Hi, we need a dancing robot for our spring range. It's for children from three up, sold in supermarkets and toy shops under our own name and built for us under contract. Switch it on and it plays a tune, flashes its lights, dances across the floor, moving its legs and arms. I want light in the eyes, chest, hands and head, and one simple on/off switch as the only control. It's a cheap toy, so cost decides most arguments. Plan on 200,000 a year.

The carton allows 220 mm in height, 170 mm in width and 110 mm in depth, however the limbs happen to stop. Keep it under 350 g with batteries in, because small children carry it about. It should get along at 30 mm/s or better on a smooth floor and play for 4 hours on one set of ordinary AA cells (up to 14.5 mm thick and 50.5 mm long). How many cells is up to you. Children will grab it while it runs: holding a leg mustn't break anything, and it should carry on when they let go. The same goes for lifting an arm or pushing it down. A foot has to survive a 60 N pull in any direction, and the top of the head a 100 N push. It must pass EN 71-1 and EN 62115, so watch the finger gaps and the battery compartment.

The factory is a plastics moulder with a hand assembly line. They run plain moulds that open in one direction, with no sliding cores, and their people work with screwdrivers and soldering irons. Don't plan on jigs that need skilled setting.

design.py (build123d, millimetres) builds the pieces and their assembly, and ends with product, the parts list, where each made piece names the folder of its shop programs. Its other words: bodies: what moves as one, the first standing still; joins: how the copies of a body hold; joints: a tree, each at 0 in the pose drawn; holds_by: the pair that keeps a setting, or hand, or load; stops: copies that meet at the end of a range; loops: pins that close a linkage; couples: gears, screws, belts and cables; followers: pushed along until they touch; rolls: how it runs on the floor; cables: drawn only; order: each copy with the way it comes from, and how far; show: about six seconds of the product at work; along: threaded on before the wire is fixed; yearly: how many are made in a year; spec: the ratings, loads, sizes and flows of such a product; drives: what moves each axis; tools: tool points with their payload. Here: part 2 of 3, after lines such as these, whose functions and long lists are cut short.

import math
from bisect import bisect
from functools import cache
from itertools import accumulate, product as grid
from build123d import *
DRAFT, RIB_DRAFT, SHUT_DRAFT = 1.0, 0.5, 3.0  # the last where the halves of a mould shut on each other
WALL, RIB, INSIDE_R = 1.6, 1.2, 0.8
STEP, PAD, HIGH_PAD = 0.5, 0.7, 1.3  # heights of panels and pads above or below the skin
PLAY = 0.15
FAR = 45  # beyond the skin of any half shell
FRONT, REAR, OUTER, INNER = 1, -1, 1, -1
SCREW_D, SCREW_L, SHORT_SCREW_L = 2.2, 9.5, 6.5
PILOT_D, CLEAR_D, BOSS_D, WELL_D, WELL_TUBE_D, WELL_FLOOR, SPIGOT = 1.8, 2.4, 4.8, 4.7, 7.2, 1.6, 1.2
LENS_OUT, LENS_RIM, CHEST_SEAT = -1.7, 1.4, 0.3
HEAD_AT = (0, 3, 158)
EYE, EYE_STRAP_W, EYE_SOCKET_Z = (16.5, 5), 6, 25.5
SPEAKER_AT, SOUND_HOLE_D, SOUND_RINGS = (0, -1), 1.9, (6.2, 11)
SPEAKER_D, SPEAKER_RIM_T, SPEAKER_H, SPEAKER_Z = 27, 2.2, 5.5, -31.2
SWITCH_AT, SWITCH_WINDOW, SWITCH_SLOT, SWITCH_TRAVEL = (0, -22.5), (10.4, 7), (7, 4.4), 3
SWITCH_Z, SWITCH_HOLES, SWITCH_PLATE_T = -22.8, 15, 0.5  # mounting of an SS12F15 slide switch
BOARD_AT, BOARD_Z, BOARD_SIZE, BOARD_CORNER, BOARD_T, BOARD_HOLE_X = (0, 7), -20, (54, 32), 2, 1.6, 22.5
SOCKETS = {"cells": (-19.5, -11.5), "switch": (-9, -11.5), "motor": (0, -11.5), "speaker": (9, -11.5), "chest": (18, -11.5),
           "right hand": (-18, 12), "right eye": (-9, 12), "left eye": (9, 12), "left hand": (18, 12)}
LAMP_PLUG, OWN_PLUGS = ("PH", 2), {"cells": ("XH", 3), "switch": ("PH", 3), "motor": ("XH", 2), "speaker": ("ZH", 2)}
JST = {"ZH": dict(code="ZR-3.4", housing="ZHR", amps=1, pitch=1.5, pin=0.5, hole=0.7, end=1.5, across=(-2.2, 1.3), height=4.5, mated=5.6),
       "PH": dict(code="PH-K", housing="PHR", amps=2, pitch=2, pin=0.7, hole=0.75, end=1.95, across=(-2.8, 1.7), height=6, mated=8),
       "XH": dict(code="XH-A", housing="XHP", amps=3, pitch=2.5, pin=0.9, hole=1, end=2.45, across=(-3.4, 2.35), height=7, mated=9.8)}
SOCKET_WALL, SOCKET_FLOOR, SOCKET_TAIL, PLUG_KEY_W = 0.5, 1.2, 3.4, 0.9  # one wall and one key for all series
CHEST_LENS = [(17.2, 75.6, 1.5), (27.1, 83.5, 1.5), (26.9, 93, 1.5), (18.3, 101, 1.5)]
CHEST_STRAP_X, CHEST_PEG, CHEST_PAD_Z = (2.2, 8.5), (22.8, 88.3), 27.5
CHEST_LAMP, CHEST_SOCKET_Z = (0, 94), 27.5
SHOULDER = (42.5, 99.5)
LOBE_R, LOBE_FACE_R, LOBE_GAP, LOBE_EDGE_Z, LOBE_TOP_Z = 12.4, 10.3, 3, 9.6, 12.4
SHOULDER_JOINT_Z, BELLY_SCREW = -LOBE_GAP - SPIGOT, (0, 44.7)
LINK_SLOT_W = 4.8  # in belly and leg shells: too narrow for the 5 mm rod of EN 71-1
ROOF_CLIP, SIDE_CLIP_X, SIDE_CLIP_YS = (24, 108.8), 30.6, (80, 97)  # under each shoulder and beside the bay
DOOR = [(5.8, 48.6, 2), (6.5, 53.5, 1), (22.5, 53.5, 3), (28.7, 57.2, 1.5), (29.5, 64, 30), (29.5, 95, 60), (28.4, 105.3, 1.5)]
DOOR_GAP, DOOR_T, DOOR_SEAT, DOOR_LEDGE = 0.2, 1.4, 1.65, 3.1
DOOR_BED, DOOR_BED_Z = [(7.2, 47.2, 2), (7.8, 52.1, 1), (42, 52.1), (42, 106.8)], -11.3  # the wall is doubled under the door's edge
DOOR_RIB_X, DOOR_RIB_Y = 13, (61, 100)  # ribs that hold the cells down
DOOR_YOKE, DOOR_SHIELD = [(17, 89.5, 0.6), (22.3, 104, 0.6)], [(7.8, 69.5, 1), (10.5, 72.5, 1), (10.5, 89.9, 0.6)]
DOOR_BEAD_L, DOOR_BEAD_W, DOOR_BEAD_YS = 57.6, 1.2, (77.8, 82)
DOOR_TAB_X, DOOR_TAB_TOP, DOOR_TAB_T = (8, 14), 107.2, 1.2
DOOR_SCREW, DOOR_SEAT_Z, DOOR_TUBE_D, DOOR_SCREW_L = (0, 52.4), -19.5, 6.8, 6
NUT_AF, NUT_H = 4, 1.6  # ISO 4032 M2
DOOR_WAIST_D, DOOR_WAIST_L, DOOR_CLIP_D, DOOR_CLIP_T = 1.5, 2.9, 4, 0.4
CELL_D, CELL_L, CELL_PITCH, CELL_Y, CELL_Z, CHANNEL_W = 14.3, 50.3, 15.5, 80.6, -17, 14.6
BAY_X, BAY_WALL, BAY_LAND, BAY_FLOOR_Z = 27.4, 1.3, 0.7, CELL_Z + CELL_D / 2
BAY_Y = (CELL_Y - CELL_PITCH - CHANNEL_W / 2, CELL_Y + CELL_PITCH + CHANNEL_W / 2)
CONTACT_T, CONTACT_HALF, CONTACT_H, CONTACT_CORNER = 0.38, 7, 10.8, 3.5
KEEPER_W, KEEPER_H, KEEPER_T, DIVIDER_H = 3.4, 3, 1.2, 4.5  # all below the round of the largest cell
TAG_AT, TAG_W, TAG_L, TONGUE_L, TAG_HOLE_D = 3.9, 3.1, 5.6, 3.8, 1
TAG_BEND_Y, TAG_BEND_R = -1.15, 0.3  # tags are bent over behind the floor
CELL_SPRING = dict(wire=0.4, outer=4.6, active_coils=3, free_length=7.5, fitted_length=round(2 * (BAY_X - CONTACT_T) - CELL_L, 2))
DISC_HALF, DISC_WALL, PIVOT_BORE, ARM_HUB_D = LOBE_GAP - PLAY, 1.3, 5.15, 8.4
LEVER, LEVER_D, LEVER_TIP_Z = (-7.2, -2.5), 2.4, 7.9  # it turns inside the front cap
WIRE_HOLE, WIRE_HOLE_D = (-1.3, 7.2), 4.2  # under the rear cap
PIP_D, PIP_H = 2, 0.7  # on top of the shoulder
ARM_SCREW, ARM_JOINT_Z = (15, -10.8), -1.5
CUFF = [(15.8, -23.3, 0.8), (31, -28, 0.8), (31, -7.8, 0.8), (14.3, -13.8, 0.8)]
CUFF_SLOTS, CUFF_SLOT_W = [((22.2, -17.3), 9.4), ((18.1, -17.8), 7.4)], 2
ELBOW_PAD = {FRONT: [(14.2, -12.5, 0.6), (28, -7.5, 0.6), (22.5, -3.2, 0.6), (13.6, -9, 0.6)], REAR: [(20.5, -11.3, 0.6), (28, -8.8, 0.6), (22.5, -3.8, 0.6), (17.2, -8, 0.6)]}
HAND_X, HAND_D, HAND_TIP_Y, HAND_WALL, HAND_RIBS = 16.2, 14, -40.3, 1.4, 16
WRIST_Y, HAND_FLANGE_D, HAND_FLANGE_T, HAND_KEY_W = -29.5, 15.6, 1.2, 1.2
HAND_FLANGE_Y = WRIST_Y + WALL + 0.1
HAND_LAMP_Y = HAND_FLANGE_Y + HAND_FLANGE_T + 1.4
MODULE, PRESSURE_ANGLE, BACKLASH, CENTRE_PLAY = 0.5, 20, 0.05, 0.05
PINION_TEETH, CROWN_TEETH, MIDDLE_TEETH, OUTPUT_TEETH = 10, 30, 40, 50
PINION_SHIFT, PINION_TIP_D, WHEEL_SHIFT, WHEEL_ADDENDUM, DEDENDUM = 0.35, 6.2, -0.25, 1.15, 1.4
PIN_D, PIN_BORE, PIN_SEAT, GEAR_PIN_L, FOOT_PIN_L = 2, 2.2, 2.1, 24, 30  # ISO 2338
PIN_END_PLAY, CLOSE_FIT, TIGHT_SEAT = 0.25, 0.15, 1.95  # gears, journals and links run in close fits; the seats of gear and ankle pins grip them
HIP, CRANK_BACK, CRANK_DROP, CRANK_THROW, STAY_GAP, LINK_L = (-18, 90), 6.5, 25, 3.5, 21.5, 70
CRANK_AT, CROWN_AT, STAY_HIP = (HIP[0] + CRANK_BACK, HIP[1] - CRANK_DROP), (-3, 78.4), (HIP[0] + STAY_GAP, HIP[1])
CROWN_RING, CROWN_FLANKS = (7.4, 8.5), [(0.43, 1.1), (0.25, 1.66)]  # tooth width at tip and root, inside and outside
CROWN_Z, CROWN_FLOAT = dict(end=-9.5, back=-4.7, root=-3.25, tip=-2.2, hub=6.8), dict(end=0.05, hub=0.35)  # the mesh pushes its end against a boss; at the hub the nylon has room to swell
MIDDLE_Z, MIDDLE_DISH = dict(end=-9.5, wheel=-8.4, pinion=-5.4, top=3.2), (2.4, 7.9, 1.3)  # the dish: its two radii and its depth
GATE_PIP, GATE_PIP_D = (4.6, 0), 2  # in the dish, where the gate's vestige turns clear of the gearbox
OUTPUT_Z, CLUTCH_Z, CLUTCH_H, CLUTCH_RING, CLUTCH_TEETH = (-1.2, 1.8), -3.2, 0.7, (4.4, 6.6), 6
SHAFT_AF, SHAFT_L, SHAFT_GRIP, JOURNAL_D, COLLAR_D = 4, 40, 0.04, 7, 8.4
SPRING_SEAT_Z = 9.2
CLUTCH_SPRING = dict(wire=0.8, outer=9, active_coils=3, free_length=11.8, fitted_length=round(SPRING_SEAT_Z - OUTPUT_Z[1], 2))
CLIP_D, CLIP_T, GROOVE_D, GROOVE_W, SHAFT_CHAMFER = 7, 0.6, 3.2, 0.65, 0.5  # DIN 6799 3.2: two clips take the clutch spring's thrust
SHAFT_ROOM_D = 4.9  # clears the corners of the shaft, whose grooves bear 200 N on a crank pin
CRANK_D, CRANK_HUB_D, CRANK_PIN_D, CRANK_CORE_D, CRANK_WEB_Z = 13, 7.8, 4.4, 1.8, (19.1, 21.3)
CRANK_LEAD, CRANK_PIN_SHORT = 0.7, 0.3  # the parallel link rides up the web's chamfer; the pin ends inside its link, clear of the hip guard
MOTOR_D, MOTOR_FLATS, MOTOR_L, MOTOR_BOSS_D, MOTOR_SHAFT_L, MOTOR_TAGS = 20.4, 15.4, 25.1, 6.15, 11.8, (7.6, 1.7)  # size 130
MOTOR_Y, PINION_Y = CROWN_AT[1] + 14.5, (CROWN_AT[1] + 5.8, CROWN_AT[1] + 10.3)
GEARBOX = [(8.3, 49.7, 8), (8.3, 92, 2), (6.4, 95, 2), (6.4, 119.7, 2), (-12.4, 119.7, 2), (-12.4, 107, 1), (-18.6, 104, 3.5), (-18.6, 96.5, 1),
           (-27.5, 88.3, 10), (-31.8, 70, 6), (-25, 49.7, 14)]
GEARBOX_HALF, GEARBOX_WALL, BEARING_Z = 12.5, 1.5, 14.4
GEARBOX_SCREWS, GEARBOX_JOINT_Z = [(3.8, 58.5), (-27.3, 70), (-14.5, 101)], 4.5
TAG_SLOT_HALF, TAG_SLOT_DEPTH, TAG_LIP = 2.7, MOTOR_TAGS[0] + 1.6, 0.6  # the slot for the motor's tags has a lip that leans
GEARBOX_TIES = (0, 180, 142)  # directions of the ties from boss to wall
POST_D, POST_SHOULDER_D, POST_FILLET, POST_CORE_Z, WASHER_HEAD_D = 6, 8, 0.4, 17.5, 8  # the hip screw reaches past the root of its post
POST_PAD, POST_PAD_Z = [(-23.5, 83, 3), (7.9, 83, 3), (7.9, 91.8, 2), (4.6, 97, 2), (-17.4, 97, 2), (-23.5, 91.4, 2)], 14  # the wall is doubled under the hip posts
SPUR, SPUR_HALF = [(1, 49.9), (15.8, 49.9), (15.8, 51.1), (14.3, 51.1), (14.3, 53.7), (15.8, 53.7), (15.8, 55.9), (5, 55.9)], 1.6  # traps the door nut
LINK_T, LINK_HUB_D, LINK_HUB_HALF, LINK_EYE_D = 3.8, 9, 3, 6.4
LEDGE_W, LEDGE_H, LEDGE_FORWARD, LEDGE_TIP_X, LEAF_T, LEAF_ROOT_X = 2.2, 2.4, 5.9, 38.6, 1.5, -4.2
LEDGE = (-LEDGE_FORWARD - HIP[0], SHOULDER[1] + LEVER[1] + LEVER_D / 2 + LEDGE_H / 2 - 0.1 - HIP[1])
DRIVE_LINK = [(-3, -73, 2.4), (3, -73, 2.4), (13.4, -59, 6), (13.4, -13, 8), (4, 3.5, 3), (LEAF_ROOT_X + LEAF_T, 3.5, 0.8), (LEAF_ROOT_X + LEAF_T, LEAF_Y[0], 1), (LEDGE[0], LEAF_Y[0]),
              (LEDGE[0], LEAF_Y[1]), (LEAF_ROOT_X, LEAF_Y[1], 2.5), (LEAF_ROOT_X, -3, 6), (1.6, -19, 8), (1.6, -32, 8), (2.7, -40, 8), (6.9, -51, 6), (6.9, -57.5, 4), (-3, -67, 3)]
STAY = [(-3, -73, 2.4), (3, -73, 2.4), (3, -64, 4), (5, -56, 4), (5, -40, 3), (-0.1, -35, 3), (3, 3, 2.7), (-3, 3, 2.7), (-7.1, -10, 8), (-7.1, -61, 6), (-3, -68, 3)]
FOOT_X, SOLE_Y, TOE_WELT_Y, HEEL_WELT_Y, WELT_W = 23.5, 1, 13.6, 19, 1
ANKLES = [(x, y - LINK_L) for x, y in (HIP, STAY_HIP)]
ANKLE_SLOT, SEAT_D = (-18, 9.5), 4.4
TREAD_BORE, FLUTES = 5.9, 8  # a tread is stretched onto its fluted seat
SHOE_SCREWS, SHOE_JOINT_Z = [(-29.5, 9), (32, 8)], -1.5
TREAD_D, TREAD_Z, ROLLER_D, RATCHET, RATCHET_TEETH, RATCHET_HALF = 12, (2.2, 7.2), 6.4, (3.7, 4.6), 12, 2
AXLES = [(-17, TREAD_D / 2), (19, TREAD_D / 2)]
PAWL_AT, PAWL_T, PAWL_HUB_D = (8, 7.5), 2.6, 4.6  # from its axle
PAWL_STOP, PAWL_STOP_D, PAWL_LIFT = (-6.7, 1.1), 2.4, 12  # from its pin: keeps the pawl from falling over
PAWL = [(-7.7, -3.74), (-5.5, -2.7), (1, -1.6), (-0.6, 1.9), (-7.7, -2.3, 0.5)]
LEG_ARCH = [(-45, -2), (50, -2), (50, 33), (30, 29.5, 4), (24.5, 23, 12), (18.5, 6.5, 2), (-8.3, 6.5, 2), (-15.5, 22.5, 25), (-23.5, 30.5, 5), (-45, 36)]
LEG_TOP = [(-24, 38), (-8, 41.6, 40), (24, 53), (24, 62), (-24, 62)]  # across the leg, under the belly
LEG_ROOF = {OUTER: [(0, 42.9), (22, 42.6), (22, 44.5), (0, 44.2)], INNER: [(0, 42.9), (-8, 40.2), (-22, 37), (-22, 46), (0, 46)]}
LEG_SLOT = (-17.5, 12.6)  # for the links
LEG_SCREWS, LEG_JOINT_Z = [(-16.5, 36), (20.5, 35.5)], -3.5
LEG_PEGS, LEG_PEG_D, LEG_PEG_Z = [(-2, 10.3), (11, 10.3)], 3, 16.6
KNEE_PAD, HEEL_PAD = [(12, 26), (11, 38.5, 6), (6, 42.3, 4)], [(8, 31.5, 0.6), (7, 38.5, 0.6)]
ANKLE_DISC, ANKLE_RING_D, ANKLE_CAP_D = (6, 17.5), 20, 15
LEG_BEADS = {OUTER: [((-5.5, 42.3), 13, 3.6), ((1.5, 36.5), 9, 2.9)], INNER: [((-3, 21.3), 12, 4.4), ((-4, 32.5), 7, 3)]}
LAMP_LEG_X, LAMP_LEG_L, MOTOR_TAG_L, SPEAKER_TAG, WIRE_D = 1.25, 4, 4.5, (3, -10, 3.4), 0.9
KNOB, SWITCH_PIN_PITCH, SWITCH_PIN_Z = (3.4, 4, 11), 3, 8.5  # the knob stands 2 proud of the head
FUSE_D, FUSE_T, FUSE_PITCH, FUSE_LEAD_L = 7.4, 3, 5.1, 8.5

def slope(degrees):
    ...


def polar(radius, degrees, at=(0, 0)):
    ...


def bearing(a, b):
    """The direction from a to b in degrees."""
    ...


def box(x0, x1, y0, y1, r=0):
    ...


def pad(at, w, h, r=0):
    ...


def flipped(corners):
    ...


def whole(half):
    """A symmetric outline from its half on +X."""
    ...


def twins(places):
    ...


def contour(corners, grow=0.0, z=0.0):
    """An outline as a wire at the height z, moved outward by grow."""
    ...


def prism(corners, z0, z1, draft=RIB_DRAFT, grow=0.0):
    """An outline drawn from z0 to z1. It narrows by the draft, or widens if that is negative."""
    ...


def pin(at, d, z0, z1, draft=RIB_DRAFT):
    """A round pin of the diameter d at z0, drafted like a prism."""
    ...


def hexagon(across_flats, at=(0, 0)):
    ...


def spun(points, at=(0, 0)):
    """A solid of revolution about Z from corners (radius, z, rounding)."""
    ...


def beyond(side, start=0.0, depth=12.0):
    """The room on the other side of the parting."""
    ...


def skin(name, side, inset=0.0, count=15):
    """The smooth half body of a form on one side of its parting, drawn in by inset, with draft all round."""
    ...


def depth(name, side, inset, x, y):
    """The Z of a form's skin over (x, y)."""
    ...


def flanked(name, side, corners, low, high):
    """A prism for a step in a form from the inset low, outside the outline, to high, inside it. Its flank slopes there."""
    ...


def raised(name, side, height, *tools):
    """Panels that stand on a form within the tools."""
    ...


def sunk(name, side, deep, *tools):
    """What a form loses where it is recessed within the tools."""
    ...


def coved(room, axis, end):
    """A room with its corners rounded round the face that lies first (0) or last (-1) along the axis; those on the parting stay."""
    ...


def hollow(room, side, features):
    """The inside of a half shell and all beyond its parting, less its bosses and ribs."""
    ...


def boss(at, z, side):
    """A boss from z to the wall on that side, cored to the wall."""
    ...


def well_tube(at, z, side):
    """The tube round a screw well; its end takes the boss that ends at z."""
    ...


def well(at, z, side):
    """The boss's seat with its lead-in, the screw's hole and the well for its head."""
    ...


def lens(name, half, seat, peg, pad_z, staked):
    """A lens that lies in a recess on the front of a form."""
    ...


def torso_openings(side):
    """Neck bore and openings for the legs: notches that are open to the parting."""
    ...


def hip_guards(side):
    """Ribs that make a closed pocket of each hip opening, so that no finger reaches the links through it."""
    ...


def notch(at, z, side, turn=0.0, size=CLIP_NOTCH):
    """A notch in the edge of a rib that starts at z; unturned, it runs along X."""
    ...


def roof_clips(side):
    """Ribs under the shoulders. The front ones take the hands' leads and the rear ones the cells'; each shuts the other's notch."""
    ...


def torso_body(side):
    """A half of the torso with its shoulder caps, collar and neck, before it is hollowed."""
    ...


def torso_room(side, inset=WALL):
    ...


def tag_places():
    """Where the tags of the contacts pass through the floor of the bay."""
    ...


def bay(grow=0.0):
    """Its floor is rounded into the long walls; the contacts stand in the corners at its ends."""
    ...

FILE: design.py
def bay_lands():
    """What the bay's end walls lose where they would run out to a feather edge under the door."""
    x, (low, high) = BAY_X + BAY_LAND, BAY_Y
    heights = [low + (high - low) * k / 12 for k in range(13)]
    rim = Edge.make_spline([(0, y, depth("torso", REAR, DOOR_SEAT, x + 0.15, y)) for y in heights])
    side = Face(Wire([rim, *Wire.make_polygon([rim @ 1, (0, high + 0.2, -FAR), (0, low - 0.2, -FAR), rim @ 0], close=False).edges()]))
    return Solid.extrude(Pos(-x - BAY_LAND, 0) * side, (2 * (x + BAY_LAND), 0, 0))


def door_slots(grow=0.0):
    """The ways of the door's tabs through the ledge."""
    slot = box(DOOR_TAB_X[0] - 0.5, DOOR_TAB_X[1] + 0.5, BAY_Y[1] - 2, DOOR_TAB_TOP + 3)
    return [prism(corners, -21, -FAR - 1, 0, grow) for corners in (slot, flipped(slot))]


def belly_well():
    x, y = BELLY_SCREW
    return prism([(x - WELL_D / 2, 38), (x + WELL_D / 2, 38), (x + WELL_D / 2, y + WELL_D / 2, 2.3), (x - WELL_D / 2, y + WELL_D / 2, 2.3)], -WELL_FLOOR, -FAR, -RIB_DRAFT)


def side_clips():
    """Ribs between bay and shell that keep the cells' leads behind the floor of the bay, and the fork that the fuse is glued in."""
    z, (x, y), fork = BAY_FLOOR_Z + BAY_WALL - 0.3, FUSE_AT, FUSE_T + 0.1
    clips = [prism(pad(at, 5, RIB), z, -FAR, -RIB_DRAFT) - notch(at, z, REAR, 90) for at in twins([(SIDE_CLIP_X, height) for height in SIDE_CLIP_YS])]
    return [*clips, prism(box(-FAR, x + fork / 2 + RIB, y - 0.5, y + 0.5), 0, -FAR, -RIB_DRAFT) - notch(FUSE_AT, 0, REAR, 90, (fork + 0.1, fork, FUSE_D / 2 + FUSE_BACK))]


def make_torso_rear():
    door, nut_z = whole(DOOR), DOOR_SEAT_Z + WALL
    ledge = sunk("torso", REAR, DOOR_LEDGE, prism(whole(DOOR_BED), DOOR_BED_Z, -FAR, -RIB_DRAFT))
    nut_boss = pin(DOOR_SCREW, DOOR_TUBE_D + 2.8, nut_z + NUT_H + 0.3, -FAR, -DRAFT)
    inside = [ledge - torso_openings(REAR) + bay(BAY_WALL) - door_slots(), nut_boss, *(well_tube(at, SHOULDER_JOINT_Z, REAR) for at in twins([SHOULDER])), pin(BELLY_SCREW, WELL_TUBE_D, 0, -FAR, -RIB_DRAFT)]
    inside += [*hip_guards(REAR), *roof_clips(REAR), *side_clips()]
    keeper_x = BAY_X - CONTACT_T - PLAY
    lines = [CELL_Y + k * CELL_PITCH for k in (-1.5, -0.5, 0.5, 1.5)]
    dividers = [prism(pad((0, y), 2 * keeper_x - 1, CELL_PITCH - CHANNEL_W + 0.2), BAY_FLOOR_Z + 0.5, BAY_FLOOR_Z - DIVIDER_H) for y in lines[1:3]]
    keepers = [prism(pad((way * (keeper_x - KEEPER_T / 2), y), KEEPER_T, KEEPER_W), BAY_FLOOR_Z + 0.6, BAY_FLOOR_Z - KEEPER_H) for way in (1, -1) for y in lines]
    with BuildPart() as shell:
        add(torso_body(REAR))
        add(sunk("torso", REAR, DOOR_SEAT, prism(door, -5, -FAR, -RIB_DRAFT, DOOR_GAP)), mode=Mode.SUBTRACT)
        add(hollow(torso_room(REAR), REAR, inside), mode=Mode.SUBTRACT)
        add([bay() - dividers - keepers, belly_well(), *(well(at, SHOULDER_JOINT_Z, REAR) for at in twins([SHOULDER]))], mode=Mode.SUBTRACT)
        add(bay_lands(), mode=Mode.SUBTRACT)
        add([pin(DOOR_SCREW, DOOR_TUBE_D + 0.6, DOOR_SEAT_Z, -FAR, -DRAFT), prism(hexagon(NUT_AF - 0.04, DOOR_SCREW), nut_z, nut_z + 4, 0)], mode=Mode.SUBTRACT)
        add(pin(DOOR_SCREW, DOOR_CLIP_D + 0.6, DOOR_SEAT_Z + DOOR_CLIP_T + PLAY, DOOR_SEAT_Z - 1, -DRAFT), mode=Mode.SUBTRACT)
        add([pin(DOOR_SCREW, CLEAR_D, -12, -FAR, 0), pin(BELLY_SCREW, CLEAR_D, 1, -4, 0)], mode=Mode.SUBTRACT)
        add([prism(pad((x - math.copysign(0.3, x), y), 1.1, TAG_W + 0.3), BAY_FLOOR_Z + 3, BAY_FLOOR_Z - 0.01, 0) for x, y in tag_places()], mode=Mode.SUBTRACT)
    return shell.part


def make_chest_lens(staked=True):
    return lens("torso", CHEST_LENS, CHEST_SEAT, CHEST_PEG, CHEST_PAD_Z, staked)


def door_tab(x0, x1):
    """A tab that leaves the back of the door and hooks under the shell above it."""
    top, x = DOOR[-1][1], max(abs(x0), abs(x1))
    under = lambda y, inset: -depth("torso", REAR, inset, x, y)
    side = [(under(top - 3.5, 0.7), top - 3.5), (under(top - 0.3, 0.7), top - 0.3), (under(top, 1.2), top + 0.02), (under(top, WALL + 0.25), top + 0.06),
            (under(DOOR_TAB_TOP, WALL + 0.25), DOOR_TAB_TOP), (under(DOOR_TAB_TOP, WALL + 0.25) - DOOR_TAB_T, DOOR_TAB_TOP), (under(top - 3.4, WALL + DOOR_TAB_T), top - 3.4)]
    return Rot(0, 90, 0) * prism(side, x0, x1, 0)


def make_battery_door():
    beads = [prism(pad((0, y), DOOR_BEAD_L, DOOR_BEAD_W, 0.4), -20, -FAR) for y in DOOR_BEAD_YS]
    ribs = [prism(box(x - 0.5, x + 0.5, *DOOR_RIB_Y), CELL_Z - CHANNEL_W / 2 - 0.4, -FAR, -RIB_DRAFT) for x in (DOOR_RIB_X, -DOOR_RIB_X)]
    with BuildPart() as door:
        add(raised("torso", REAR, 0, prism(whole(DOOR), DOOR_SEAT_Z + 2.2, -FAR, 0)))
        add(raised("torso", REAR, STEP, flanked("torso", REAR, whole(DOOR_YOKE), 0, -STEP), *beads))
        add(raised("torso", REAR, 2 * STEP, flanked("torso", REAR, whole(DOOR_SHIELD), 0, -2 * STEP)))
        add(skin("torso", REAR, DOOR_T) - [pin(DOOR_SCREW, DOOR_TUBE_D, DOOR_SEAT_Z, -FAR, -DRAFT), *ribs], mode=Mode.SUBTRACT)
        add([door_tab(*DOOR_TAB_X), door_tab(-DOOR_TAB_X[1], -DOOR_TAB_X[0])])
        add([pin(DOOR_SCREW, WELL_D - 0.2, DOOR_SEAT_Z - WELL_FLOOR, -FAR, -DRAFT), pin(DOOR_SCREW, CLEAR_D, -12, -FAR, 0)], mode=Mode.SUBTRACT)
    return door.part


def contact_outline(cells):
    """A contact plate for one cell, with its solder tag, or for two, with a tongue. It stands on Y = 0."""
    half, length = CONTACT_HALF + (cells - 1) * CELL_PITCH / 2, TAG_L if cells == 1 else TONGUE_L
    plate = whole([(half, 0, 0.4), (half, CONTACT_H - CONTACT_CORNER, 1), (half - CONTACT_CORNER, CONTACT_H, 1)])
    return plate + [(TAG_AT - TAG_W / 2, 0, 0.3), (TAG_AT - TAG_W / 2, -length, 1), (TAG_AT + TAG_W / 2, -length, 1), (TAG_AT + TAG_W / 2, 0, 0.3)]


TAG_BEND_L = math.pi / 2 * (TAG_BEND_R + CONTACT_T / 2)
TAG_BENT = Pos(0, TAG_BEND_Y - TAG_BEND_R - CONTACT_T, CONTACT_T + TAG_BEND_R) * Rot(-90, 0, 0) * Pos(0, TAG_BEND_L - TAG_BEND_Y, 0)  # moves the flat tag's end
TAG_HOLE = (TAG_AT, TAG_W / 2 - TAG_L)


def contact(cells, bent):
    """A contact as stamped, or with its tag bent over."""
    with BuildPart() as plate:
        extrude(Face(contour(contact_outline(cells))), CONTACT_T, dir=(0, 0, 1))
        if cells == 1:
            with Locations(TAG_HOLE):
                Hole(TAG_HOLE_D / 2)
        if bent:
            end = plate.part.split(Plane.XZ.offset(TAG_BEND_L - TAG_BEND_Y))
            split(bisect_by=Plane.XZ.offset(-TAG_BEND_Y), keep=Keep.BOTTOM)
            revolve(plate.faces().sort_by(Axis.Y)[0], Axis((0, TAG_BEND_Y, CONTACT_T + TAG_BEND_R), (-1, 0, 0)), 90)
            add(TAG_BENT * end)
    return plate.part


def make_bridge_contact(bent=True):
    return contact(2, bent)


def make_end_contact(bent=True):
    return contact(1, bent)


def coil(wire, outer, fitted_length, **_):
    with BuildPart() as spring:
        with BuildSketch():
            Circle(outer / 2)
            Circle(outer / 2 - wire, mode=Mode.SUBTRACT)
        extrude(amount=fitted_length)
    return spring.part


def make_cell_spring():
    return coil(**CELL_SPRING)


# ---------------------------------------------------------------- arms

def shoulder_disc(side, inset=0.0):
    """The flat end of the arm that turns between the shoulder caps."""
    return pin((0, 0), 2 * (LOBE_R - inset), -side * (1 + inset), side * (DISC_HALF - inset), DRAFT)


def lobe_room(side, inset=0.0):
    return pin((0, 0), 2 * (LOBE_R + 0.4 + inset), side * (DISC_HALF - inset), side * FAR, -DRAFT)


def wrist_hole():
    return Plane.XZ.reverse() * pin((HAND_X, 0), HAND_D + 0.2, WRIST_Y - 2, HAND_FLANGE_Y + 0.5, 0)


def arm_room(side, inset=DISC_WALL):
    return skin("arm", side, inset + 0.2) - lobe_room(side, inset) + shoulder_disc(side, inset)


@cache
def arm_half(side):
    """A half of the left arm."""
    seat_y = HAND_FLANGE_Y + HAND_FLANGE_T + 0.2
    lamp = Plane.XZ.reverse() * spun([(0, seat_y - 1), (1.6, seat_y - 1), (1.6, HAND_LAMP_Y - 0.05), (2, HAND_LAMP_Y - 0.05), (2, HAND_LAMP_Y + 1.15), (1.6, HAND_LAMP_Y + 1.15),
                                      (1.6, seat_y + 5), (0, seat_y + 5)], (HAND_X, 0))
    inside = [prism(pad((HAND_X, seat_y + 1.7), 6.4, 3.4), 0, side * FAR, -RIB_DRAFT) - lamp, pin((0, 0), ARM_HUB_D, 0, side * FAR, 0),
              prism(pad((HAND_X, HAND_FLANGE_Y + 0.5), HAND_KEY_W, 3), side * (HAND_D / 2 + 0.2), side * FAR, -RIB_DRAFT),
              boss(ARM_SCREW, ARM_JOINT_Z, side) if side == FRONT else well_tube(ARM_SCREW, ARM_JOINT_Z, side)]
    if side == REAR:
        inside.append(pin(polar(LOBE_R + 2.2, bearing((0, 0), ARM_SCREW)), 2.6, 0, -FAR, -RIB_DRAFT))
    panels = [flanked("arm", side, corners, 0, -PAD) for corners in (CUFF, ELBOW_PAD[side])]
    with BuildPart() as half:
        add(skin("arm", side))
        add(raised("arm", side, PAD, Part() + panels))
        if side == FRONT:
            add(sunk("arm", side, 0.3, *(prism(pad(at, CUFF_SLOT_W, length, 0.9), 4, FAR, -RIB_DRAFT) for at, length in CUFF_SLOTS)), mode=Mode.SUBTRACT)
        add(lobe_room(side), mode=Mode.SUBTRACT)
        add([shoulder_disc(side), beyond(side, 0.3, 9)])
        add(Plane.XZ.reverse() * spun([(0, LOBE_R - 0.5), (PIP_D / 2, LOBE_R - 0.5), (PIP_D / 2, LOBE_R + PIP_H, 0.5), (0, LOBE_R + PIP_H)]))
        add(hollow(arm_room(side), side, inside), mode=Mode.SUBTRACT)
        add([wrist_hole(), pin((0, 0), PIVOT_BORE, -5, 5, 0)], mode=Mode.SUBTRACT)
        if side == FRONT:
            add(spun([(0, DISC_HALF - 0.3), (LEVER_D / 2 + 0.02, DISC_HALF - 0.3), (LEVER_D / 2 - 0.03, LEVER_TIP_Z, 0.3), (0, LEVER_TIP_Z)], LEVER))
        else:
            add([pin(WIRE_HOLE, WIRE_HOLE_D, 0, -5, 0), well(ARM_SCREW, ARM_JOINT_Z, side)], mode=Mode.SUBTRACT)
    return half.part


def make_left_arm_front():
    return arm_half(FRONT)


def make_left_arm_rear():
    return arm_half(REAR)


def make_right_arm_front():
    return mirror(arm_half(FRONT), Plane.YZ)


def make_right_arm_rear():
    return mirror(arm_half(REAR), Plane.YZ)


def hand_room(wall):
    r, tip = HAND_D / 2 - wall, HAND_FLANGE_Y + HAND_FLANGE_T - HAND_TIP_Y - wall
    return spun([(0, 0), (r, 0), (r - 0.2, tip, r - 0.4), (0, tip)])


def make_hand_tip():
    """A fluted dome on a flange with two keyways; Z points away from the wrist."""
    r, tip = HAND_D / 2, HAND_FLANGE_Y + HAND_FLANGE_T - HAND_TIP_Y
    with BuildPart() as hand:
        add(spun([(0, 0), (HAND_FLANGE_D / 2, 0), (HAND_FLANGE_D / 2, HAND_FLANGE_T), (r, HAND_FLANGE_T), (r - 0.2, tip, r - 0.4), (0, tip)]))
        add(hand_room(HAND_WALL), mode=Mode.SUBTRACT)
        with PolarLocations(r + 0.75, HAND_RIBS):
            add(pin((0, 0), 2.2, HAND_FLANGE_T + WALL + 0.3, tip, -RIB_DRAFT), mode=Mode.SUBTRACT)
        with PolarLocations(r + 1.05, 2, 90):
            add(prism(pad((0, 0), 2, HAND_KEY_W + 0.2), 0, HAND_FLANGE_T, 0), mode=Mode.SUBTRACT)
    return hand.part


# ---------------------------------------------------------------- gearbox

def centres(teeth):
    return MODULE * (teeth + PINION_TEETH) / 2 + CENTRE_PLAY


def middle_place():
    a, b, c = centres(OUTPUT_TEETH), centres(MIDDLE_TEETH), math.dist(CRANK_AT, CROWN_AT)
    return polar(a, bearing(CRANK_AT, CROWN_AT) + math.degrees(math.acos((a * a + c * c - b * b) / (2 * a * c))), CRANK_AT)


MIDDLE_AT = middle_place()


def meshing(at, teeth, other_at, other_teeth, other_turn):
    """The angle at which a gear's teeth lie in the gaps of another."""
    line = bearing(other_at, at)
    return line + 180 - (0.5 - (line - other_turn) * other_teeth / 360) * 360 / teeth


def toothed(teeth):
    """The section of an involute spur gear with a tooth on +X."""
    shift = PINION_SHIFT if teeth == PINION_TEETH else WHEEL_SHIFT
    pitch = MODULE * teeth / 2
    base, root = pitch * math.cos(math.radians(PRESSURE_ANGLE)), pitch + MODULE * (shift - DEDENDUM)
    tip = PINION_TIP_D / 2 if teeth == PINION_TEETH else pitch + MODULE * (shift + WHEEL_ADDENDUM)
    involute = lambda r: math.tan(a := math.acos(min(base / r, 1))) - a
    half = lambda r: math.degrees((MODULE * (math.pi / 2 + 2 * shift * slope(PRESSURE_ANGLE)) - BACKLASH) / (2 * pitch) + involute(pitch) - involute(r))
    start, edges = max(base, root), []
    flank = [start, (start + tip) / 2, tip]
    for k in range(teeth):
        at = lambda r, way, tooth=k: polar(r, 360 * tooth / teeth + way * half(r))
        edges += [Edge.make_three_point_arc(*(at(r, -1) for r in flank)), Edge.make_line(at(tip, -1), at(tip, 1)), Edge.make_three_point_arc(*(at(r, 1) for r in flank[::-1]))]
        if start - root > 0.05:
            edges += [Edge.make_line(at(start, 1), at(root, 1)), Edge.make_line(at(root, 1), at(root, -1, k + 1)), Edge.make_line(at(root, -1, k + 1), at(start, -1, k + 1))]
        else:
            edges.append(Edge.make_line(at(start, 1), at(start, -1, k + 1)))
    return Face(Wire(edges))


def teeth_between(teeth, z0, z1):
    return Solid.extrude(Pos(0, 0, z0) * toothed(teeth), (0, 0, z1 - z0))


def bore(d, z0, z1, at=(0, 0), lead=0.3):
    """A straight bore with a lead-in at each end."""
    return spun([(0, z0), (d / 2 + lead, z0), (d / 2, z0 + lead), (d / 2, z1 - lead), (d / 2 + lead, z1), (0, z1)], at)


def make_pinion():
    length = PINION_Y[1] - PINION_Y[0]
    with BuildPart() as pinion:
        extrude(toothed(PINION_TEETH), length)
        add(bore(PIN_D - 0.05, 0, length, lead=0.2), mode=Mode.SUBTRACT)
    return pinion.part


def make_crown_gear():
    z = CROWN_Z
    ends = [Wire.make_polygon([(r, -root / 2, z["root"]), (r, root / 2, z["root"]), (r, tip / 2, z["tip"]), (r, -tip / 2, z["tip"])]) for r, (tip, root) in zip(CROWN_RING, CROWN_FLANKS)]
    with BuildPart() as gear:
        add(teeth_between(PINION_TEETH, z["end"], z["back"]))
        add([pin((0, 0), 2 * CROWN_RING[1] + 0.3, z["back"], z["root"], 0), pin((0, 0), 4.2, z["root"], z["hub"])])
        with PolarLocations(0, CROWN_TEETH):
            add(Solid.make_loft(ends, ruled=True))
        add(bore(PIN_D + CLOSE_FIT, z["end"], z["hub"], lead=0.15), mode=Mode.SUBTRACT)
    return gear.part


def dish(r0, r1, z, deep):
    """The recess that thins a wheel to its web."""
    return spun([(r0, z), (r0 + 0.1, z + deep), (r1 - 0.1, z + deep), (r1, z)])


def make_middle_gear():
    z = MIDDLE_Z
    with BuildPart() as gear:
        add([teeth_between(MIDDLE_TEETH, z["wheel"], z["pinion"]), pin((0, 0), 4.6, z["wheel"], z["end"])])
        add(dish(*MIDDLE_DISH[:2], z["wheel"], MIDDLE_DISH[2]), mode=Mode.SUBTRACT)
        add(pin(GATE_PIP, GATE_PIP_D, z["wheel"] + MIDDLE_DISH[2], z["end"], DRAFT))
        add([pin((0, 0), PINION_TIP_D + 0.3, z["pinion"], CLUTCH_Z), teeth_between(PINION_TEETH, CLUTCH_Z, z["top"])])
        add(bore(PIN_D + CLOSE_FIT, z["end"], z["top"], lead=0.15), mode=Mode.SUBTRACT)
    return gear.part


def clutch_teeth(grow=0.0):
    """Radial ridges with flanks of 45 degrees, between the clutch hub and the output gear."""
    z0, z1 = OUTPUT_Z[0], OUTPUT_Z[0] + CLUTCH_H + grow
    ridge = Plane.YZ * prism([(-1.1 - grow, z0), (1.1 + grow, z0), (1.1 - CLUTCH_H, z1), (CLUTCH_H - 1.1, z1)], CLUTCH_RING[0] - 4 * grow, CLUTCH_RING[1] - 0.2 + 4 * grow, 0)
    return [Rot(0, 0, 360 * k / CLUTCH_TEETH) * ridge for k in range(CLUTCH_TEETH)]


def make_output_gear():
    with BuildPart() as gear:
        add(teeth_between(OUTPUT_TEETH, *OUTPUT_Z))
        add([dish(5.4, 10.3, OUTPUT_Z[1], -1.1), bore(JOURNAL_D + CLOSE_FIT, *OUTPUT_Z, lead=0.2), *clutch_teeth(0.03)], mode=Mode.SUBTRACT)
    return gear.part


def shaft_hole(z0, z1):
    """A hexagon that is pressed on the crankshaft, with a lead-in at z0."""
    way = math.copysign(0.4, z1 - z0)
    return [prism(hexagon(SHAFT_AF - SHAFT_GRIP), z0, z1, 0), prism(hexagon(SHAFT_AF + 0.4), z0, z0 + way, 30)]


def make_clutch_hub():
    shoulder, r = 0.15 + GEARBOX_WALL - GEARBOX_HALF, JOURNAL_D / 2
    with BuildPart() as hub:
        add(spun([(0, -BEARING_Z), (r - 0.35, -BEARING_Z), (r - 0.03, 0.3 - BEARING_Z), (r, shoulder), (COLLAR_D / 2 - 0.1, shoulder), (COLLAR_D / 2, CLUTCH_Z), (CLUTCH_RING[1], CLUTCH_Z),
                  (CLUTCH_RING[1], OUTPUT_Z[0]), (r, OUTPUT_Z[0]), (r - 0.04, OUTPUT_Z[1] + 1.2), (r - 0.35, OUTPUT_Z[1] + 1.5), (0, OUTPUT_Z[1] + 1.5)]))
        add(clutch_teeth())
        add([pin((0, 0), SHAFT_ROOM_D, CLUTCH_Z - 1, -BEARING_Z, -RIB_DRAFT), *shaft_hole(OUTPUT_Z[1] + 1.5, CLUTCH_Z - 1)], mode=Mode.SUBTRACT)
    return hub.part


def make_spring_collar():
    shoulder, r, nose = GEARBOX_HALF - GEARBOX_WALL - 0.15, JOURNAL_D / 2, OUTPUT_Z[1] + 3.2
    with BuildPart() as collar:
        add(spun([(0, nose), (r - 0.35, nose), (r - 0.05, nose + 0.3), (r, SPRING_SEAT_Z), (COLLAR_D / 2 + 0.5, SPRING_SEAT_Z), (COLLAR_D / 2 + 0.5, shoulder), (r, shoulder),
                  (r - 0.03, BEARING_Z - 0.3), (r - 0.35, BEARING_Z), (0, BEARING_Z)]))
        add([pin((0, 0), SHAFT_ROOM_D, shoulder, BEARING_Z, -RIB_DRAFT), *shaft_hole(nose, shoulder)], mode=Mode.SUBTRACT)
    return collar.part


def make_clutch_spring():
    return coil(**CLUTCH_SPRING)


def make_crankshaft():
    with BuildPart() as shaft:
        with BuildSketch():
            RegularPolygon(SHAFT_AF / 2, 6, major_radius=False)
        extrude(amount=SHAFT_L / 2, both=True)
        r, tip, groove = SHAFT_AF / 2 + SHAFT_CHAMFER - 0.1, SHAFT_AF / 2 - 0.1, BEARING_Z + CLIP_T
        half = [(r, groove - GROOVE_W), (GROOVE_D / 2, groove - GROOVE_W), (GROOVE_D / 2, groove), (r, groove), (r, SHAFT_L / 2 - SHAFT_CHAMFER), (tip, SHAFT_L / 2), (0, SHAFT_L / 2)]
        add(spun(half + [(x, -z) for x, z in half[::-1]]), mode=Mode.INTERSECT)
    return shaft.part

def make_crank():
    hub_z, tip = BEARING_Z + CLIP_T + 0.2, FOOT_X + LINK_T / 2 - CRANK_PIN_SHORT
    with BuildPart() as crank:
        add([pin((0, 0), CRANK_D, *CRANK_WEB_Z, 0), pin((0, 0), CRANK_HUB_D, CRANK_WEB_Z[0], hub_z)])
        chamfer(crank.edges().sort_by(Axis.Z)[-1], CRANK_LEAD)
        add(spun([(0, CRANK_WEB_Z[1]), (CRANK_PIN_D / 2, CRANK_WEB_Z[1]), (CRANK_PIN_D / 2 - 0.04, tip - 0.4), (CRANK_PIN_D / 2 - 0.4, tip), (0, tip)], (CRANK_THROW, 0)))
        add([*shaft_hole(hub_z, SHAFT_L / 2), pin((CRANK_THROW, 0), CRANK_CORE_D, tip, CRANK_WEB_Z[1], DRAFT)], mode=Mode.SUBTRACT)
    return crank.part


def gearbox_openings(side):
    """The seats of the motor's two bosses and the slot for its tags, open to the parting."""
    seats = Plane.XZ.reverse() * pin((CROWN_AT[0], 0), MOTOR_BOSS_D + 0.04, MOTOR_Y - 3, MOTOR_Y + MOTOR_L + 4, 0)
    return [seats, prism(box(CROWN_AT[0] - TAG_SLOT_HALF, CROWN_AT[0] + TAG_SLOT_HALF, MOTOR_Y + MOTOR_L - 1, MOTOR_Y + MOTOR_L + 4), -side, side * TAG_SLOT_DEPTH, DRAFT)]


def tag_lip(side):
    half, top = TAG_SLOT_HALF + GEARBOX_WALL + TAG_LIP, max(y for _, y, _ in GEARBOX)
    return prism(box(CROWN_AT[0] - half, CROWN_AT[0] + half, top - RIB, top + TAG_LIP), -side * 0.35, side * (TAG_SLOT_DEPTH + RIB), SHUT_DRAFT)


def gearbox_half(side):
    floor, link = GEARBOX_HALF - GEARBOX_WALL, (FOOT_X - LINK_HUB_HALF - 0.1, FOOT_X + LINK_HUB_HALF + 0.1)
    ends = {CROWN_AT: CROWN_Z["hub"] + CROWN_FLOAT["hub"] if side > 0 else CROWN_Z["end"] - CROWN_FLOAT["end"], MIDDLE_AT: MIDDLE_Z["top" if side > 0 else "end"] + side * PLAY}
    inside = [pin(at, 4.2, z, side * FAR, -RIB_DRAFT) for at, z in ends.items()]
    for at, to_wall in zip(GEARBOX_SCREWS, GEARBOX_TIES):
        if side > 0:
            inside.append(well_tube(at, GEARBOX_JOINT_Z, side))
        else:
            inside += [boss(at, GEARBOX_JOINT_Z, side), pin(polar(BOSS_D / 2 + 0.9, to_wall, at), BOSS_D - 0.4, 0, -FAR, -RIB_DRAFT)]
    inside.append(prism(box(CROWN_AT[0] - 8.5, 12, MOTOR_Y - RIB - 0.15, MOTOR_Y - 0.15), 0, side * FAR, -RIB_DRAFT))
    post = [(0, floor + 0.5), (POST_SHOULDER_D / 2 + 0.15, floor + 0.5), (POST_SHOULDER_D / 2, link[0]),
            (POST_D / 2 + 0.025, link[0], POST_FILLET), (POST_D / 2 - 0.03, link[1] - 0.3), (POST_D / 2 - 0.33, link[1]), (0, link[1])]
    core = [(0, 0), (1.75, 0), (1.55, POST_CORE_Z), (PILOT_D / 2 - 0.04, POST_CORE_Z), (PILOT_D / 2 + 0.04, link[1]), (0, link[1])]
    with BuildPart() as half:
        add([prism(GEARBOX, -side * 0.4, side * GEARBOX_HALF), beyond(side, 0.3, 9)])
        add([pin(CRANK_AT, JOURNAL_D + 3, side * (floor + 0.5), side * BEARING_Z), *(pin(at, 5, side * (floor + 0.5), side * (GEAR_PIN_L / 2 + 1.5)) for at in ends)])
        add([prism(POST_PAD, side * (floor + 0.6), side * POST_PAD_Z), prism(SPUR, -side * 0.35, side * SPUR_HALF), tag_lip(side)])
        add([spun([(r, side * z, *rest) for r, z, *rest in post], at) for at in (HIP, STAY_HIP)])
        add(hollow(coved(prism(GEARBOX, -side, side * floor, grow=-GEARBOX_WALL), Axis.Z, -1 if side > 0 else 0), side, inside), mode=Mode.SUBTRACT)
        add([spun([(r, side * z) for r, z in core], at) for at in (HIP, STAY_HIP)], mode=Mode.SUBTRACT)
        add([bore(JOURNAL_D + CLOSE_FIT, *sorted((side * floor, side * BEARING_Z)), CRANK_AT), *gearbox_openings(side)], mode=Mode.SUBTRACT)
        add([pin_seat(at, z, side * GEAR_PIN_L / 2, TIGHT_SEAT) for at, z in ends.items()], mode=Mode.SUBTRACT)
        if side > 0:
            add([well(at, GEARBOX_JOINT_Z, side) for at in GEARBOX_SCREWS], mode=Mode.SUBTRACT)
    return half.part


def pin_seat(at, mouth, end, d):
    """A blind seat that closes in to the diameter d at the end of a steel pin, with its lead-in."""
    way, r = math.copysign(1, end - mouth), d / 2 + abs(end - mouth) * slope(RIB_DRAFT)
    return spun([(0, mouth), (r + 0.2, mouth), (r, mouth + way * 0.3), (d / 2, end + way * PIN_END_PLAY), (0, end + way * PIN_END_PLAY)], at)


def make_gearbox_left():
    return gearbox_half(1)


def make_gearbox_right():
    return gearbox_half(-1)


# ---------------------------------------------------------------- links

def link(corners):
    """A flat link with a hub at the hip and an eye at the ankle."""
    with BuildPart() as bar:
        add(prism(corners, -LINK_T / 2, LINK_T / 2, 0))
        add([pin(at, d, 0, way * LINK_HUB_HALF, DRAFT) for at, d in (((0, 0), LINK_HUB_D), ((0, -LINK_L), LINK_EYE_D - 0.8)) for way in (1, -1)])
        add([bore(POST_D + CLOSE_FIT, -LINK_HUB_HALF, LINK_HUB_HALF), bore(PIN_D + CLOSE_FIT, -LINK_HUB_HALF, LINK_HUB_HALF, (0, -LINK_L))], mode=Mode.SUBTRACT)
    return bar.part


def make_parallel_link():
    return link(STAY)


@cache
def make_left_drive_link():
    with BuildPart() as drive:
        add(link(DRIVE_LINK))
        with BuildSketch():
            with Locations((CRANK_BACK, -CRANK_DROP)):
                SlotCenterToCenter(2 * CRANK_THROW + 1, CRANK_PIN_D + 0.2, rotation=90)
        extrude(amount=LINK_T, both=True, mode=Mode.SUBTRACT)
        add(prism(pad(LEDGE, LEDGE_W, LEDGE_H, 0.3), 0, LEDGE_TIP_X - FOOT_X))
        add(prism(pad(LEDGE, LEDGE_W, LEDGE_H, 0.3), 0, -LINK_T / 2, 0))
    return drive.part


def make_right_drive_link():
    return mirror(make_left_drive_link(), Plane.XY)


# ---------------------------------------------------------------- feet

def pawl_pins():
    return [(x + PAWL_AT[0], y + PAWL_AT[1]) for x, y in AXLES]


def shoe_openings(side):
    """The windows for the rollers and the slot for the links, open to the parting."""
    windows = [prism(box(x - TREAD_D / 2 - 0.5, x + TREAD_D / 2 + 0.5, -2, SOLE_Y + WALL + 1), -side * 2, side * (TREAD_Z[1] + 0.4), SHUT_DRAFT) for x, _ in AXLES]
    return [*windows, prism(box(*ANKLE_SLOT, 26, 34), -side * 2, side * (LINK_T / 2 + 0.8), DRAFT)]


@cache
def shoe_half(side):
    """A half of the left shoe."""
    seats = [(at, z + PLAY) for places, z in ((AXLES, TREAD_Z[1] + 0.3), (pawl_pins(), PAWL_T / 2), (ANKLES, LINK_HUB_HALF)) for at in places]
    inside = [pin(at, SEAT_D, side * z, side * FAR, -RIB_DRAFT) for at, z in seats]
    inside += [(boss if side == OUTER else well_tube)(at, SHOE_JOINT_Z, side) for at in SHOE_SCREWS]
    if side == OUTER:
        inside += [pin((x + PAWL_STOP[0], y + PAWL_STOP[1]), PAWL_STOP_D, -PAWL_T / 2, FAR, -RIB_DRAFT) for x, y in pawl_pins()]
    welts = [pad((ANKLE_DISC[0] + way * FAR / 2, y), FAR - 1, WELT_W) for way, y in ((-1, TOE_WELT_Y), (1, HEEL_WELT_Y))]
    with BuildPart() as half:
        add(skin("shoe", side))
        add(sunk("shoe", side, STEP, *(prism(corners, -2 * side, side * FAR, -RIB_DRAFT) for corners in welts)), mode=Mode.SUBTRACT)
        add(beyond(side, 0.3, 9))
        add(hollow(coved(skin("shoe", side, WALL), Axis.Y, 0), side, inside), mode=Mode.SUBTRACT)
        add([*shoe_openings(side), *(pin_seat(at, side * z, side * FOOT_PIN_L / 2, TIGHT_SEAT if at in ANKLES else PIN_SEAT) for at, z in seats)], mode=Mode.SUBTRACT)
        add([pin(at, LEG_PEG_D + PLAY, side * (LEG_PEG_Z - 0.8), side * FAR, 0) for at in LEG_PEGS], mode=Mode.SUBTRACT)
        if side == INNER:
            add([well(at, SHOE_JOINT_Z, side) for at in SHOE_SCREWS], mode=Mode.SUBTRACT)
    return half.part


def lengthwise(corners, x0=-FAR, x1=FAR):
    """An outline across the foot, drawn along it."""
    return Rot(0, -90, 0) * prism(corners, -x0, -x1, 0)


def leg_openings(side):
    """The arch over the shoe, the slot for the links and the hollow under the belly."""
    return [prism(LEG_ARCH, -side * 1.5, side * 30), prism(box(*LEG_SLOT, 40, 47), -side * 2, side * LINK_SLOT_W / 2, DRAFT), lengthwise(LEG_TOP)]


@cache
def leg_body(side):
    """A half of the left leg shell with its pads, before it is hollowed."""
    rounded = lambda at, w, h, low, high: flanked("leg", side, pad(at, w, h, h / 2 - 0.2), -low, -high)
    pads, high_pads = [lengthwise(whole(KNEE_PAD), -11, -FAR), *(rounded(*bead, 0, PAD) for bead in LEG_BEADS[side])], [lengthwise(whole(HEEL_PAD), 15, FAR)]
    if side == OUTER:
        pads.append(rounded(ANKLE_DISC, ANKLE_RING_D, ANKLE_RING_D, 0, PAD))
        high_pads.append(rounded(ANKLE_DISC, ANKLE_CAP_D, ANKLE_CAP_D, PAD, HIGH_PAD))
    with BuildPart() as body:
        add(skin("leg", side))
        add(raised("leg", side, PAD, *pads))
        add(raised("leg", side, HIGH_PAD, *high_pads))
    return body.part


@cache
def leg_half(side):
    """A half of the left leg shell."""
    inside = [lengthwise(LEG_ROOF[side]), *((boss if side == OUTER else well_tube)(at, LEG_JOINT_Z, side) for at in LEG_SCREWS)]
    inside += [pin(at, LEG_PEG_D - 0.1, side * LEG_PEG_Z, side * FAR, -DRAFT) for at in LEG_PEGS]
    with BuildPart() as half:
        add(leg_body(side))
        add(beyond(side, 0.3, 9))
        add(hollow(skin("leg", side, WALL), side, inside), mode=Mode.SUBTRACT)
        add(leg_openings(side), mode=Mode.SUBTRACT)
        if side == INNER:
            add([well(at, LEG_JOINT_Z, side) for at in LEG_SCREWS], mode=Mode.SUBTRACT)
    return half.part


def make_left_shoe_outer():
    return shoe_half(OUTER)


def make_left_shoe_inner():
    return shoe_half(INNER)


def make_right_shoe_outer():
    return mirror(shoe_half(OUTER), Plane.XY)


def make_right_shoe_inner():
    return mirror(shoe_half(INNER), Plane.XY)


def make_left_leg_outer():
    return leg_half(OUTER)


def make_left_leg_inner():
    return leg_half(INNER)


def make_right_leg_outer():
    return mirror(leg_half(OUTER), Plane.XY)


def make_right_leg_inner():
    return mirror(leg_half(INNER), Plane.XY)


def make_roller():
    """A ratchet wheel between two seats for treads. The steep flanks meet the pawl when the foot is pushed back."""
    teeth = [polar(r, 90 + 360 * k / RATCHET_TEETH) for k in range(RATCHET_TEETH) for r in RATCHET]
    end = TREAD_Z[1] + 0.3
    with BuildPart() as roller:
        add(prism(teeth, -RATCHET_HALF, RATCHET_HALF, 0))
        add([spun([(0, 0), (ROLLER_D / 2 + 0.07, 0), (ROLLER_D / 2, way * (end - 0.3)), (ROLLER_D / 2 - 0.3, way * end), (0, way * end)]) for way in (1, -1)])
        add(bore(PIN_BORE, -end, end), mode=Mode.SUBTRACT)
        with PolarLocations(ROLLER_D / 2 + 0.4, FLUTES):
            add([pin((0, 0), 1.3, way * RATCHET_HALF, way * end, -DRAFT) for way in (1, -1)], mode=Mode.SUBTRACT)
    return roller.part


def make_tread():
    half = (TREAD_Z[1] - TREAD_Z[0]) / 2
    with BuildPart() as tread:
        with BuildSketch(Plane.XZ):
            with Locations(((TREAD_D + TREAD_BORE) / 4, 0)):
                RectangleRounded((TREAD_D - TREAD_BORE) / 2, 2 * half, 0.6)
        revolve()
    return tread.part


def make_pawl():
    with BuildPart() as pawl:
        with BuildSketch():
            add(Face(contour(PAWL[::-1])))
            Circle(PAWL_HUB_D / 2)
            Circle(PIN_BORE / 2, mode=Mode.SUBTRACT)
        extrude(amount=PAWL_T / 2, both=True, dir=(0, 0, 1))
    return pawl.part


# ---------------------------------------------------------------- circuit board and bought parts

def plug_kind(name):
    return OWN_PLUGS.get(name, LAMP_PLUG)


def pin_row(series, poles, at=(0, 0)):
    return [(at[0] + (k - (poles - 1) / 2) * JST[series]["pitch"], at[1]) for k in range(poles)]


def socket_pins(name):
    return pin_row(*plug_kind(name), SOCKETS[name])


def make_circuit_board():
    with BuildPart() as board:
        with BuildSketch():
            RectangleRounded(*BOARD_SIZE, BOARD_CORNER)
            with Locations(twins([(BOARD_HOLE_X, 0)])):
                Circle(CLEAR_D / 2, mode=Mode.SUBTRACT)
            for name in SOCKETS:
                with Locations(socket_pins(name)):
                    Circle(JST[plug_kind(name)[0]]["hole"] / 2, mode=Mode.SUBTRACT)
        extrude(amount=BOARD_T)
    return board.part


def socket_outline(series, poles):
    half = pin_row(series, poles)[-1][0] + JST[series]["end"]
    return box(-half, half, *JST[series]["across"])


def make_socket(series=LAMP_PLUG[0], poles=LAMP_PLUG[1]):
    """An upright JST header, with the slot that keys its plug."""
    size, outline = JST[series], socket_outline(series, poles)
    slot = pad((0, size["across"][1]), PLUG_KEY_W + 0.2, 3 * SOCKET_WALL)
    with BuildPart() as socket:
        add([prism(outline, 0, size["height"], 0), *(pin(at, size["pin"], 0, -SOCKET_TAIL, 0) for at in pin_row(series, poles))])
        add([prism(outline, SOCKET_FLOOR, size["height"], 0, -SOCKET_WALL), prism(slot, SOCKET_FLOOR + 0.8, size["height"], 0)], mode=Mode.SUBTRACT)
    return socket.part


def make_plug(series=LAMP_PLUG[0], poles=LAMP_PLUG[1]):
    """A JST crimp housing, drawn as it sits in its socket."""
    size, outline = JST[series], socket_outline(series, poles)
    collar, key = size["height"] + 0.1, pad((0, size["across"][1] - SOCKET_WALL), PLUG_KEY_W, 2 * SOCKET_WALL)
    with BuildPart() as plug:
        add([prism(outline, SOCKET_FLOOR, collar, 0, 0.01 - SOCKET_WALL), prism(outline, collar, size["mated"], 0), prism(key, SOCKET_FLOOR + 1, size["mated"], 0)])
    return plug.part


def tapping_screw(length, washer=0.0):
    """ISO 7049 pan head; washer: the diameter of a collar under the head."""
    r, under = SCREW_D / 2, 0.5 if washer else 0
    collar = [(washer / 2, 0), (washer / 2, under), (2.1, under)] if washer else [(2.1, 0)]
    with BuildPart() as screw:
        add(spun([(0, -length), (0.2, -length), (r, 1.76 - length), (r, 0), *collar, (2.1, under + 1.06), (1.4, under + 1.83), (0, under + 1.83)]))
        add(cross_recess(under + 1.83), mode=Mode.SUBTRACT)
    return screw.part


def cross_recess(top):
    return [prism(pad((0, 0), w, h), top + 0.1, top - 1, 6) for w, h in ((2.2, 0.55), (0.55, 2.2))]


def make_door_screw():
    with BuildPart() as screw:
        add(spun([(0, -DOOR_SCREW_L), (0.75, -DOOR_SCREW_L), (1, 0.25 - DOOR_SCREW_L), (1, -DOOR_WAIST_L), (DOOR_WAIST_D / 2, -DOOR_WAIST_L), (DOOR_WAIST_D / 2, 0),
                  (2, 0), (2, 0.72), (1.2, 1.6), (0, 1.6)]))
        add(cross_recess(1.6), mode=Mode.SUBTRACT)
    return screw.part


def make_door_nut():
    with BuildPart() as nut:
        with BuildSketch():
            RegularPolygon(NUT_AF / 2, 6, major_radius=False)
            Circle(1, mode=Mode.SUBTRACT)
        extrude(amount=NUT_H)
    return nut.part


def e_clip(groove, outside, thickness):
    """DIN 6799, open toward +X."""
    with BuildPart() as clip:
        with BuildSketch():
            Circle(outside / 2)
            Circle(groove / 2, mode=Mode.SUBTRACT)
            Rectangle(outside, groove - 0.04, align=(Align.MIN, Align.CENTER), mode=Mode.SUBTRACT)
        extrude(amount=thickness)
    return clip.part


def make_clip():
    return e_clip(GROOVE_D, CLIP_D, CLIP_T)


def make_door_clip():
    return e_clip(DOOR_WAIST_D, DOOR_CLIP_D, DOOR_CLIP_T)


def make_fuse():
    """A radial PTC; its first lead ends on the origin, and its disc lies toward +Z."""
    with BuildPart() as fuse:
        add(Plane.XZ * spun([(0, -FUSE_T / 2), (FUSE_D / 2, -FUSE_T / 2, 1.2), (FUSE_D / 2, FUSE_T / 2, 1.2), (0, FUSE_T / 2)], (FUSE_PITCH / 2, FUSE_LEAD_L)))
        add([pin((x, 0), 0.5, 0, FUSE_LEAD_L, 0) for x in (0, FUSE_PITCH)])
    return fuse.part


def dowel(length):
    with BuildPart() as steel:
        Cylinder(PIN_D / 2, length, align=(Align.CENTER, Align.CENTER, Align.MIN))
        chamfer(steel.edges().filter_by(GeomType.CIRCLE), 0.2)
    return steel.part


def make_cell():
    with BuildPart() as cell:
        Cylinder(CELL_D / 2, CELL_L - 1.2, align=(Align.CENTER, Align.CENTER, Align.MIN))
        chamfer(cell.edges().filter_by(GeomType.CIRCLE), 0.4)
        add(pin((0, 0), 5.1, CELL_L - 1.2, CELL_L, 0))
    return cell.part


def lamp(d):
    """A leaded LED with its flange on Z = 0."""
    top = {5: 8.6, 3: 5.16}[d]
    with BuildPart() as led:
        add(spun([(0, 0), (d / 2 + 0.4, 0), (d / 2 + 0.4, 1), (d / 2, 1), (d / 2, top, d / 2 - 0.15), (0, top)]))
        add([prism(pad(at, 0.5, 0.5), 0, -LAMP_LEG_L, 0) for at in twins([(LAMP_LEG_X, 0)])])
    return led.part


def make_motor():
    with BuildPart() as motor:
        with BuildSketch():
            Circle(MOTOR_D / 2)
            Rectangle(MOTOR_D + 1, MOTOR_FLATS, mode=Mode.INTERSECT)
        extrude(amount=-MOTOR_L)
        add(pin((0, 0), MOTOR_BOSS_D, 1.6, -MOTOR_L - 2.1, 0))
        add([prism(pad((way * MOTOR_TAGS[0], way * MOTOR_TAGS[1]), 0.4, 1.6), -MOTOR_L, -MOTOR_L - MOTOR_TAG_L, 0) for way in (1, -1)])
        add(pin((0, 0), PIN_D + 0.04, 2, -MOTOR_L - 1.5, 0), mode=Mode.SUBTRACT)
    return motor.part


def make_motor_rotor():
    """The motor's shaft, which is knurled under the pinion."""
    with BuildPart() as rotor:
        add(pin((0, 0), PIN_D, MOTOR_SHAFT_L, -MOTOR_L - 1.4, 0))
    return rotor.part


def make_suppressor():
    """A ceramic disc capacitor whose leads lie along X, from one motor tag to the other."""
    span = math.hypot(*MOTOR_TAGS)
    with BuildPart() as capacitor:
        add(Rot(0, 90, 0) * pin((0, 0), 0.5, -span, span, 0))
        add(Plane.XZ * spun([(0, -1), (2.2, -1, 0.9), (2.2, 1, 0.9), (0, 1)], (0, 1.9)))
    return capacitor.part


def make_speaker():
    """It sounds toward -Z."""
    with BuildPart() as speaker:
        add(spun([(0, 1.2), (4, 1.2), (SPEAKER_D / 2 - 1.5, 0), (SPEAKER_D / 2, 0), (SPEAKER_D / 2, SPEAKER_RIM_T), (8, 3), (7.5, SPEAKER_H), (0, SPEAKER_H)]))
        add([prism(pad(at, 2, 2), 2, SPEAKER_TAG[2], 0) for at in twins([SPEAKER_TAG[:2]])])
    return speaker.part


def make_switch():
    """The flange lies on Z = 0, the knob looks toward -Z."""
    with BuildPart() as switch:
        add([prism(pad((0, 0), SWITCH_HOLES + 4.6, 5.8), 0, SWITCH_PLATE_T, 0), prism(pad((0, 0), 10.4, 5.8), 0, 5.2, 0)])
        add([prism(pad((k * SWITCH_PIN_PITCH, 0), 0.5, 1.2), 5, SWITCH_PIN_Z, 0) for k in (-1, 0, 1)])
        add([prism(pad((0, 0), KNOB[0] + SWITCH_TRAVEL, KNOB[1] + 0.1), -1, 3, 0), *(pin(at, CLEAR_D, -1, 2, 0) for at in twins([(SWITCH_HOLES / 2, 0)]))], mode=Mode.SUBTRACT)
    return switch.part


def make_switch_knob():
    with BuildPart() as knob:
        add(prism(pad((0, 0), *KNOB[:2], 0.3), 3, -KNOB[2], 0))
    return knob.part


# ---------------------------------------------------------------- where the pieces sit

FACING, SIDEWAYS = Location(Plane.XZ), Location(Plane.YZ)
HEAD = Pos(*HEAD_AT) * FACING
BOARD = HEAD * Pos(*BOARD_AT, BOARD_Z)
JACKS = {name: BOARD * Pos(*at, BOARD_T) for name, at in SOCKETS.items()}
LAMP_LEADS = [name for name in SOCKETS if name not in OWN_PLUGS]
SWITCH = HEAD * Pos(*SWITCH_AT, SWITCH_Z)
SPEAKER = HEAD * Pos(*SPEAKER_AT, SPEAKER_Z)
MOTOR = Pos(0, CROWN_AT[0], MOTOR_Y) * Rot(180, 0, 0)
SIDES = {"left": 1, "right": -1}
ARMS = {way: FACING * Pos(way * SHOULDER[0], SHOULDER[1]) for way in (1, -1)}
FEET = {way: Pos(way * FOOT_X, 0, 0) * SIDEWAYS for way in (1, -1)}
EYE_LAMPS = [HEAD * Pos(*at, EYE_SOCKET_Z - 1) for at in twins([EYE])]
BODY_LAMPS = [FACING * Pos(*CHEST_LAMP, CHEST_SOCKET_Z - 1), *(ARMS[way] * Pos(way * HAND_X, HAND_LAMP_Y + 1) * Rot(90, 0, 0) for way in (1, -1))]
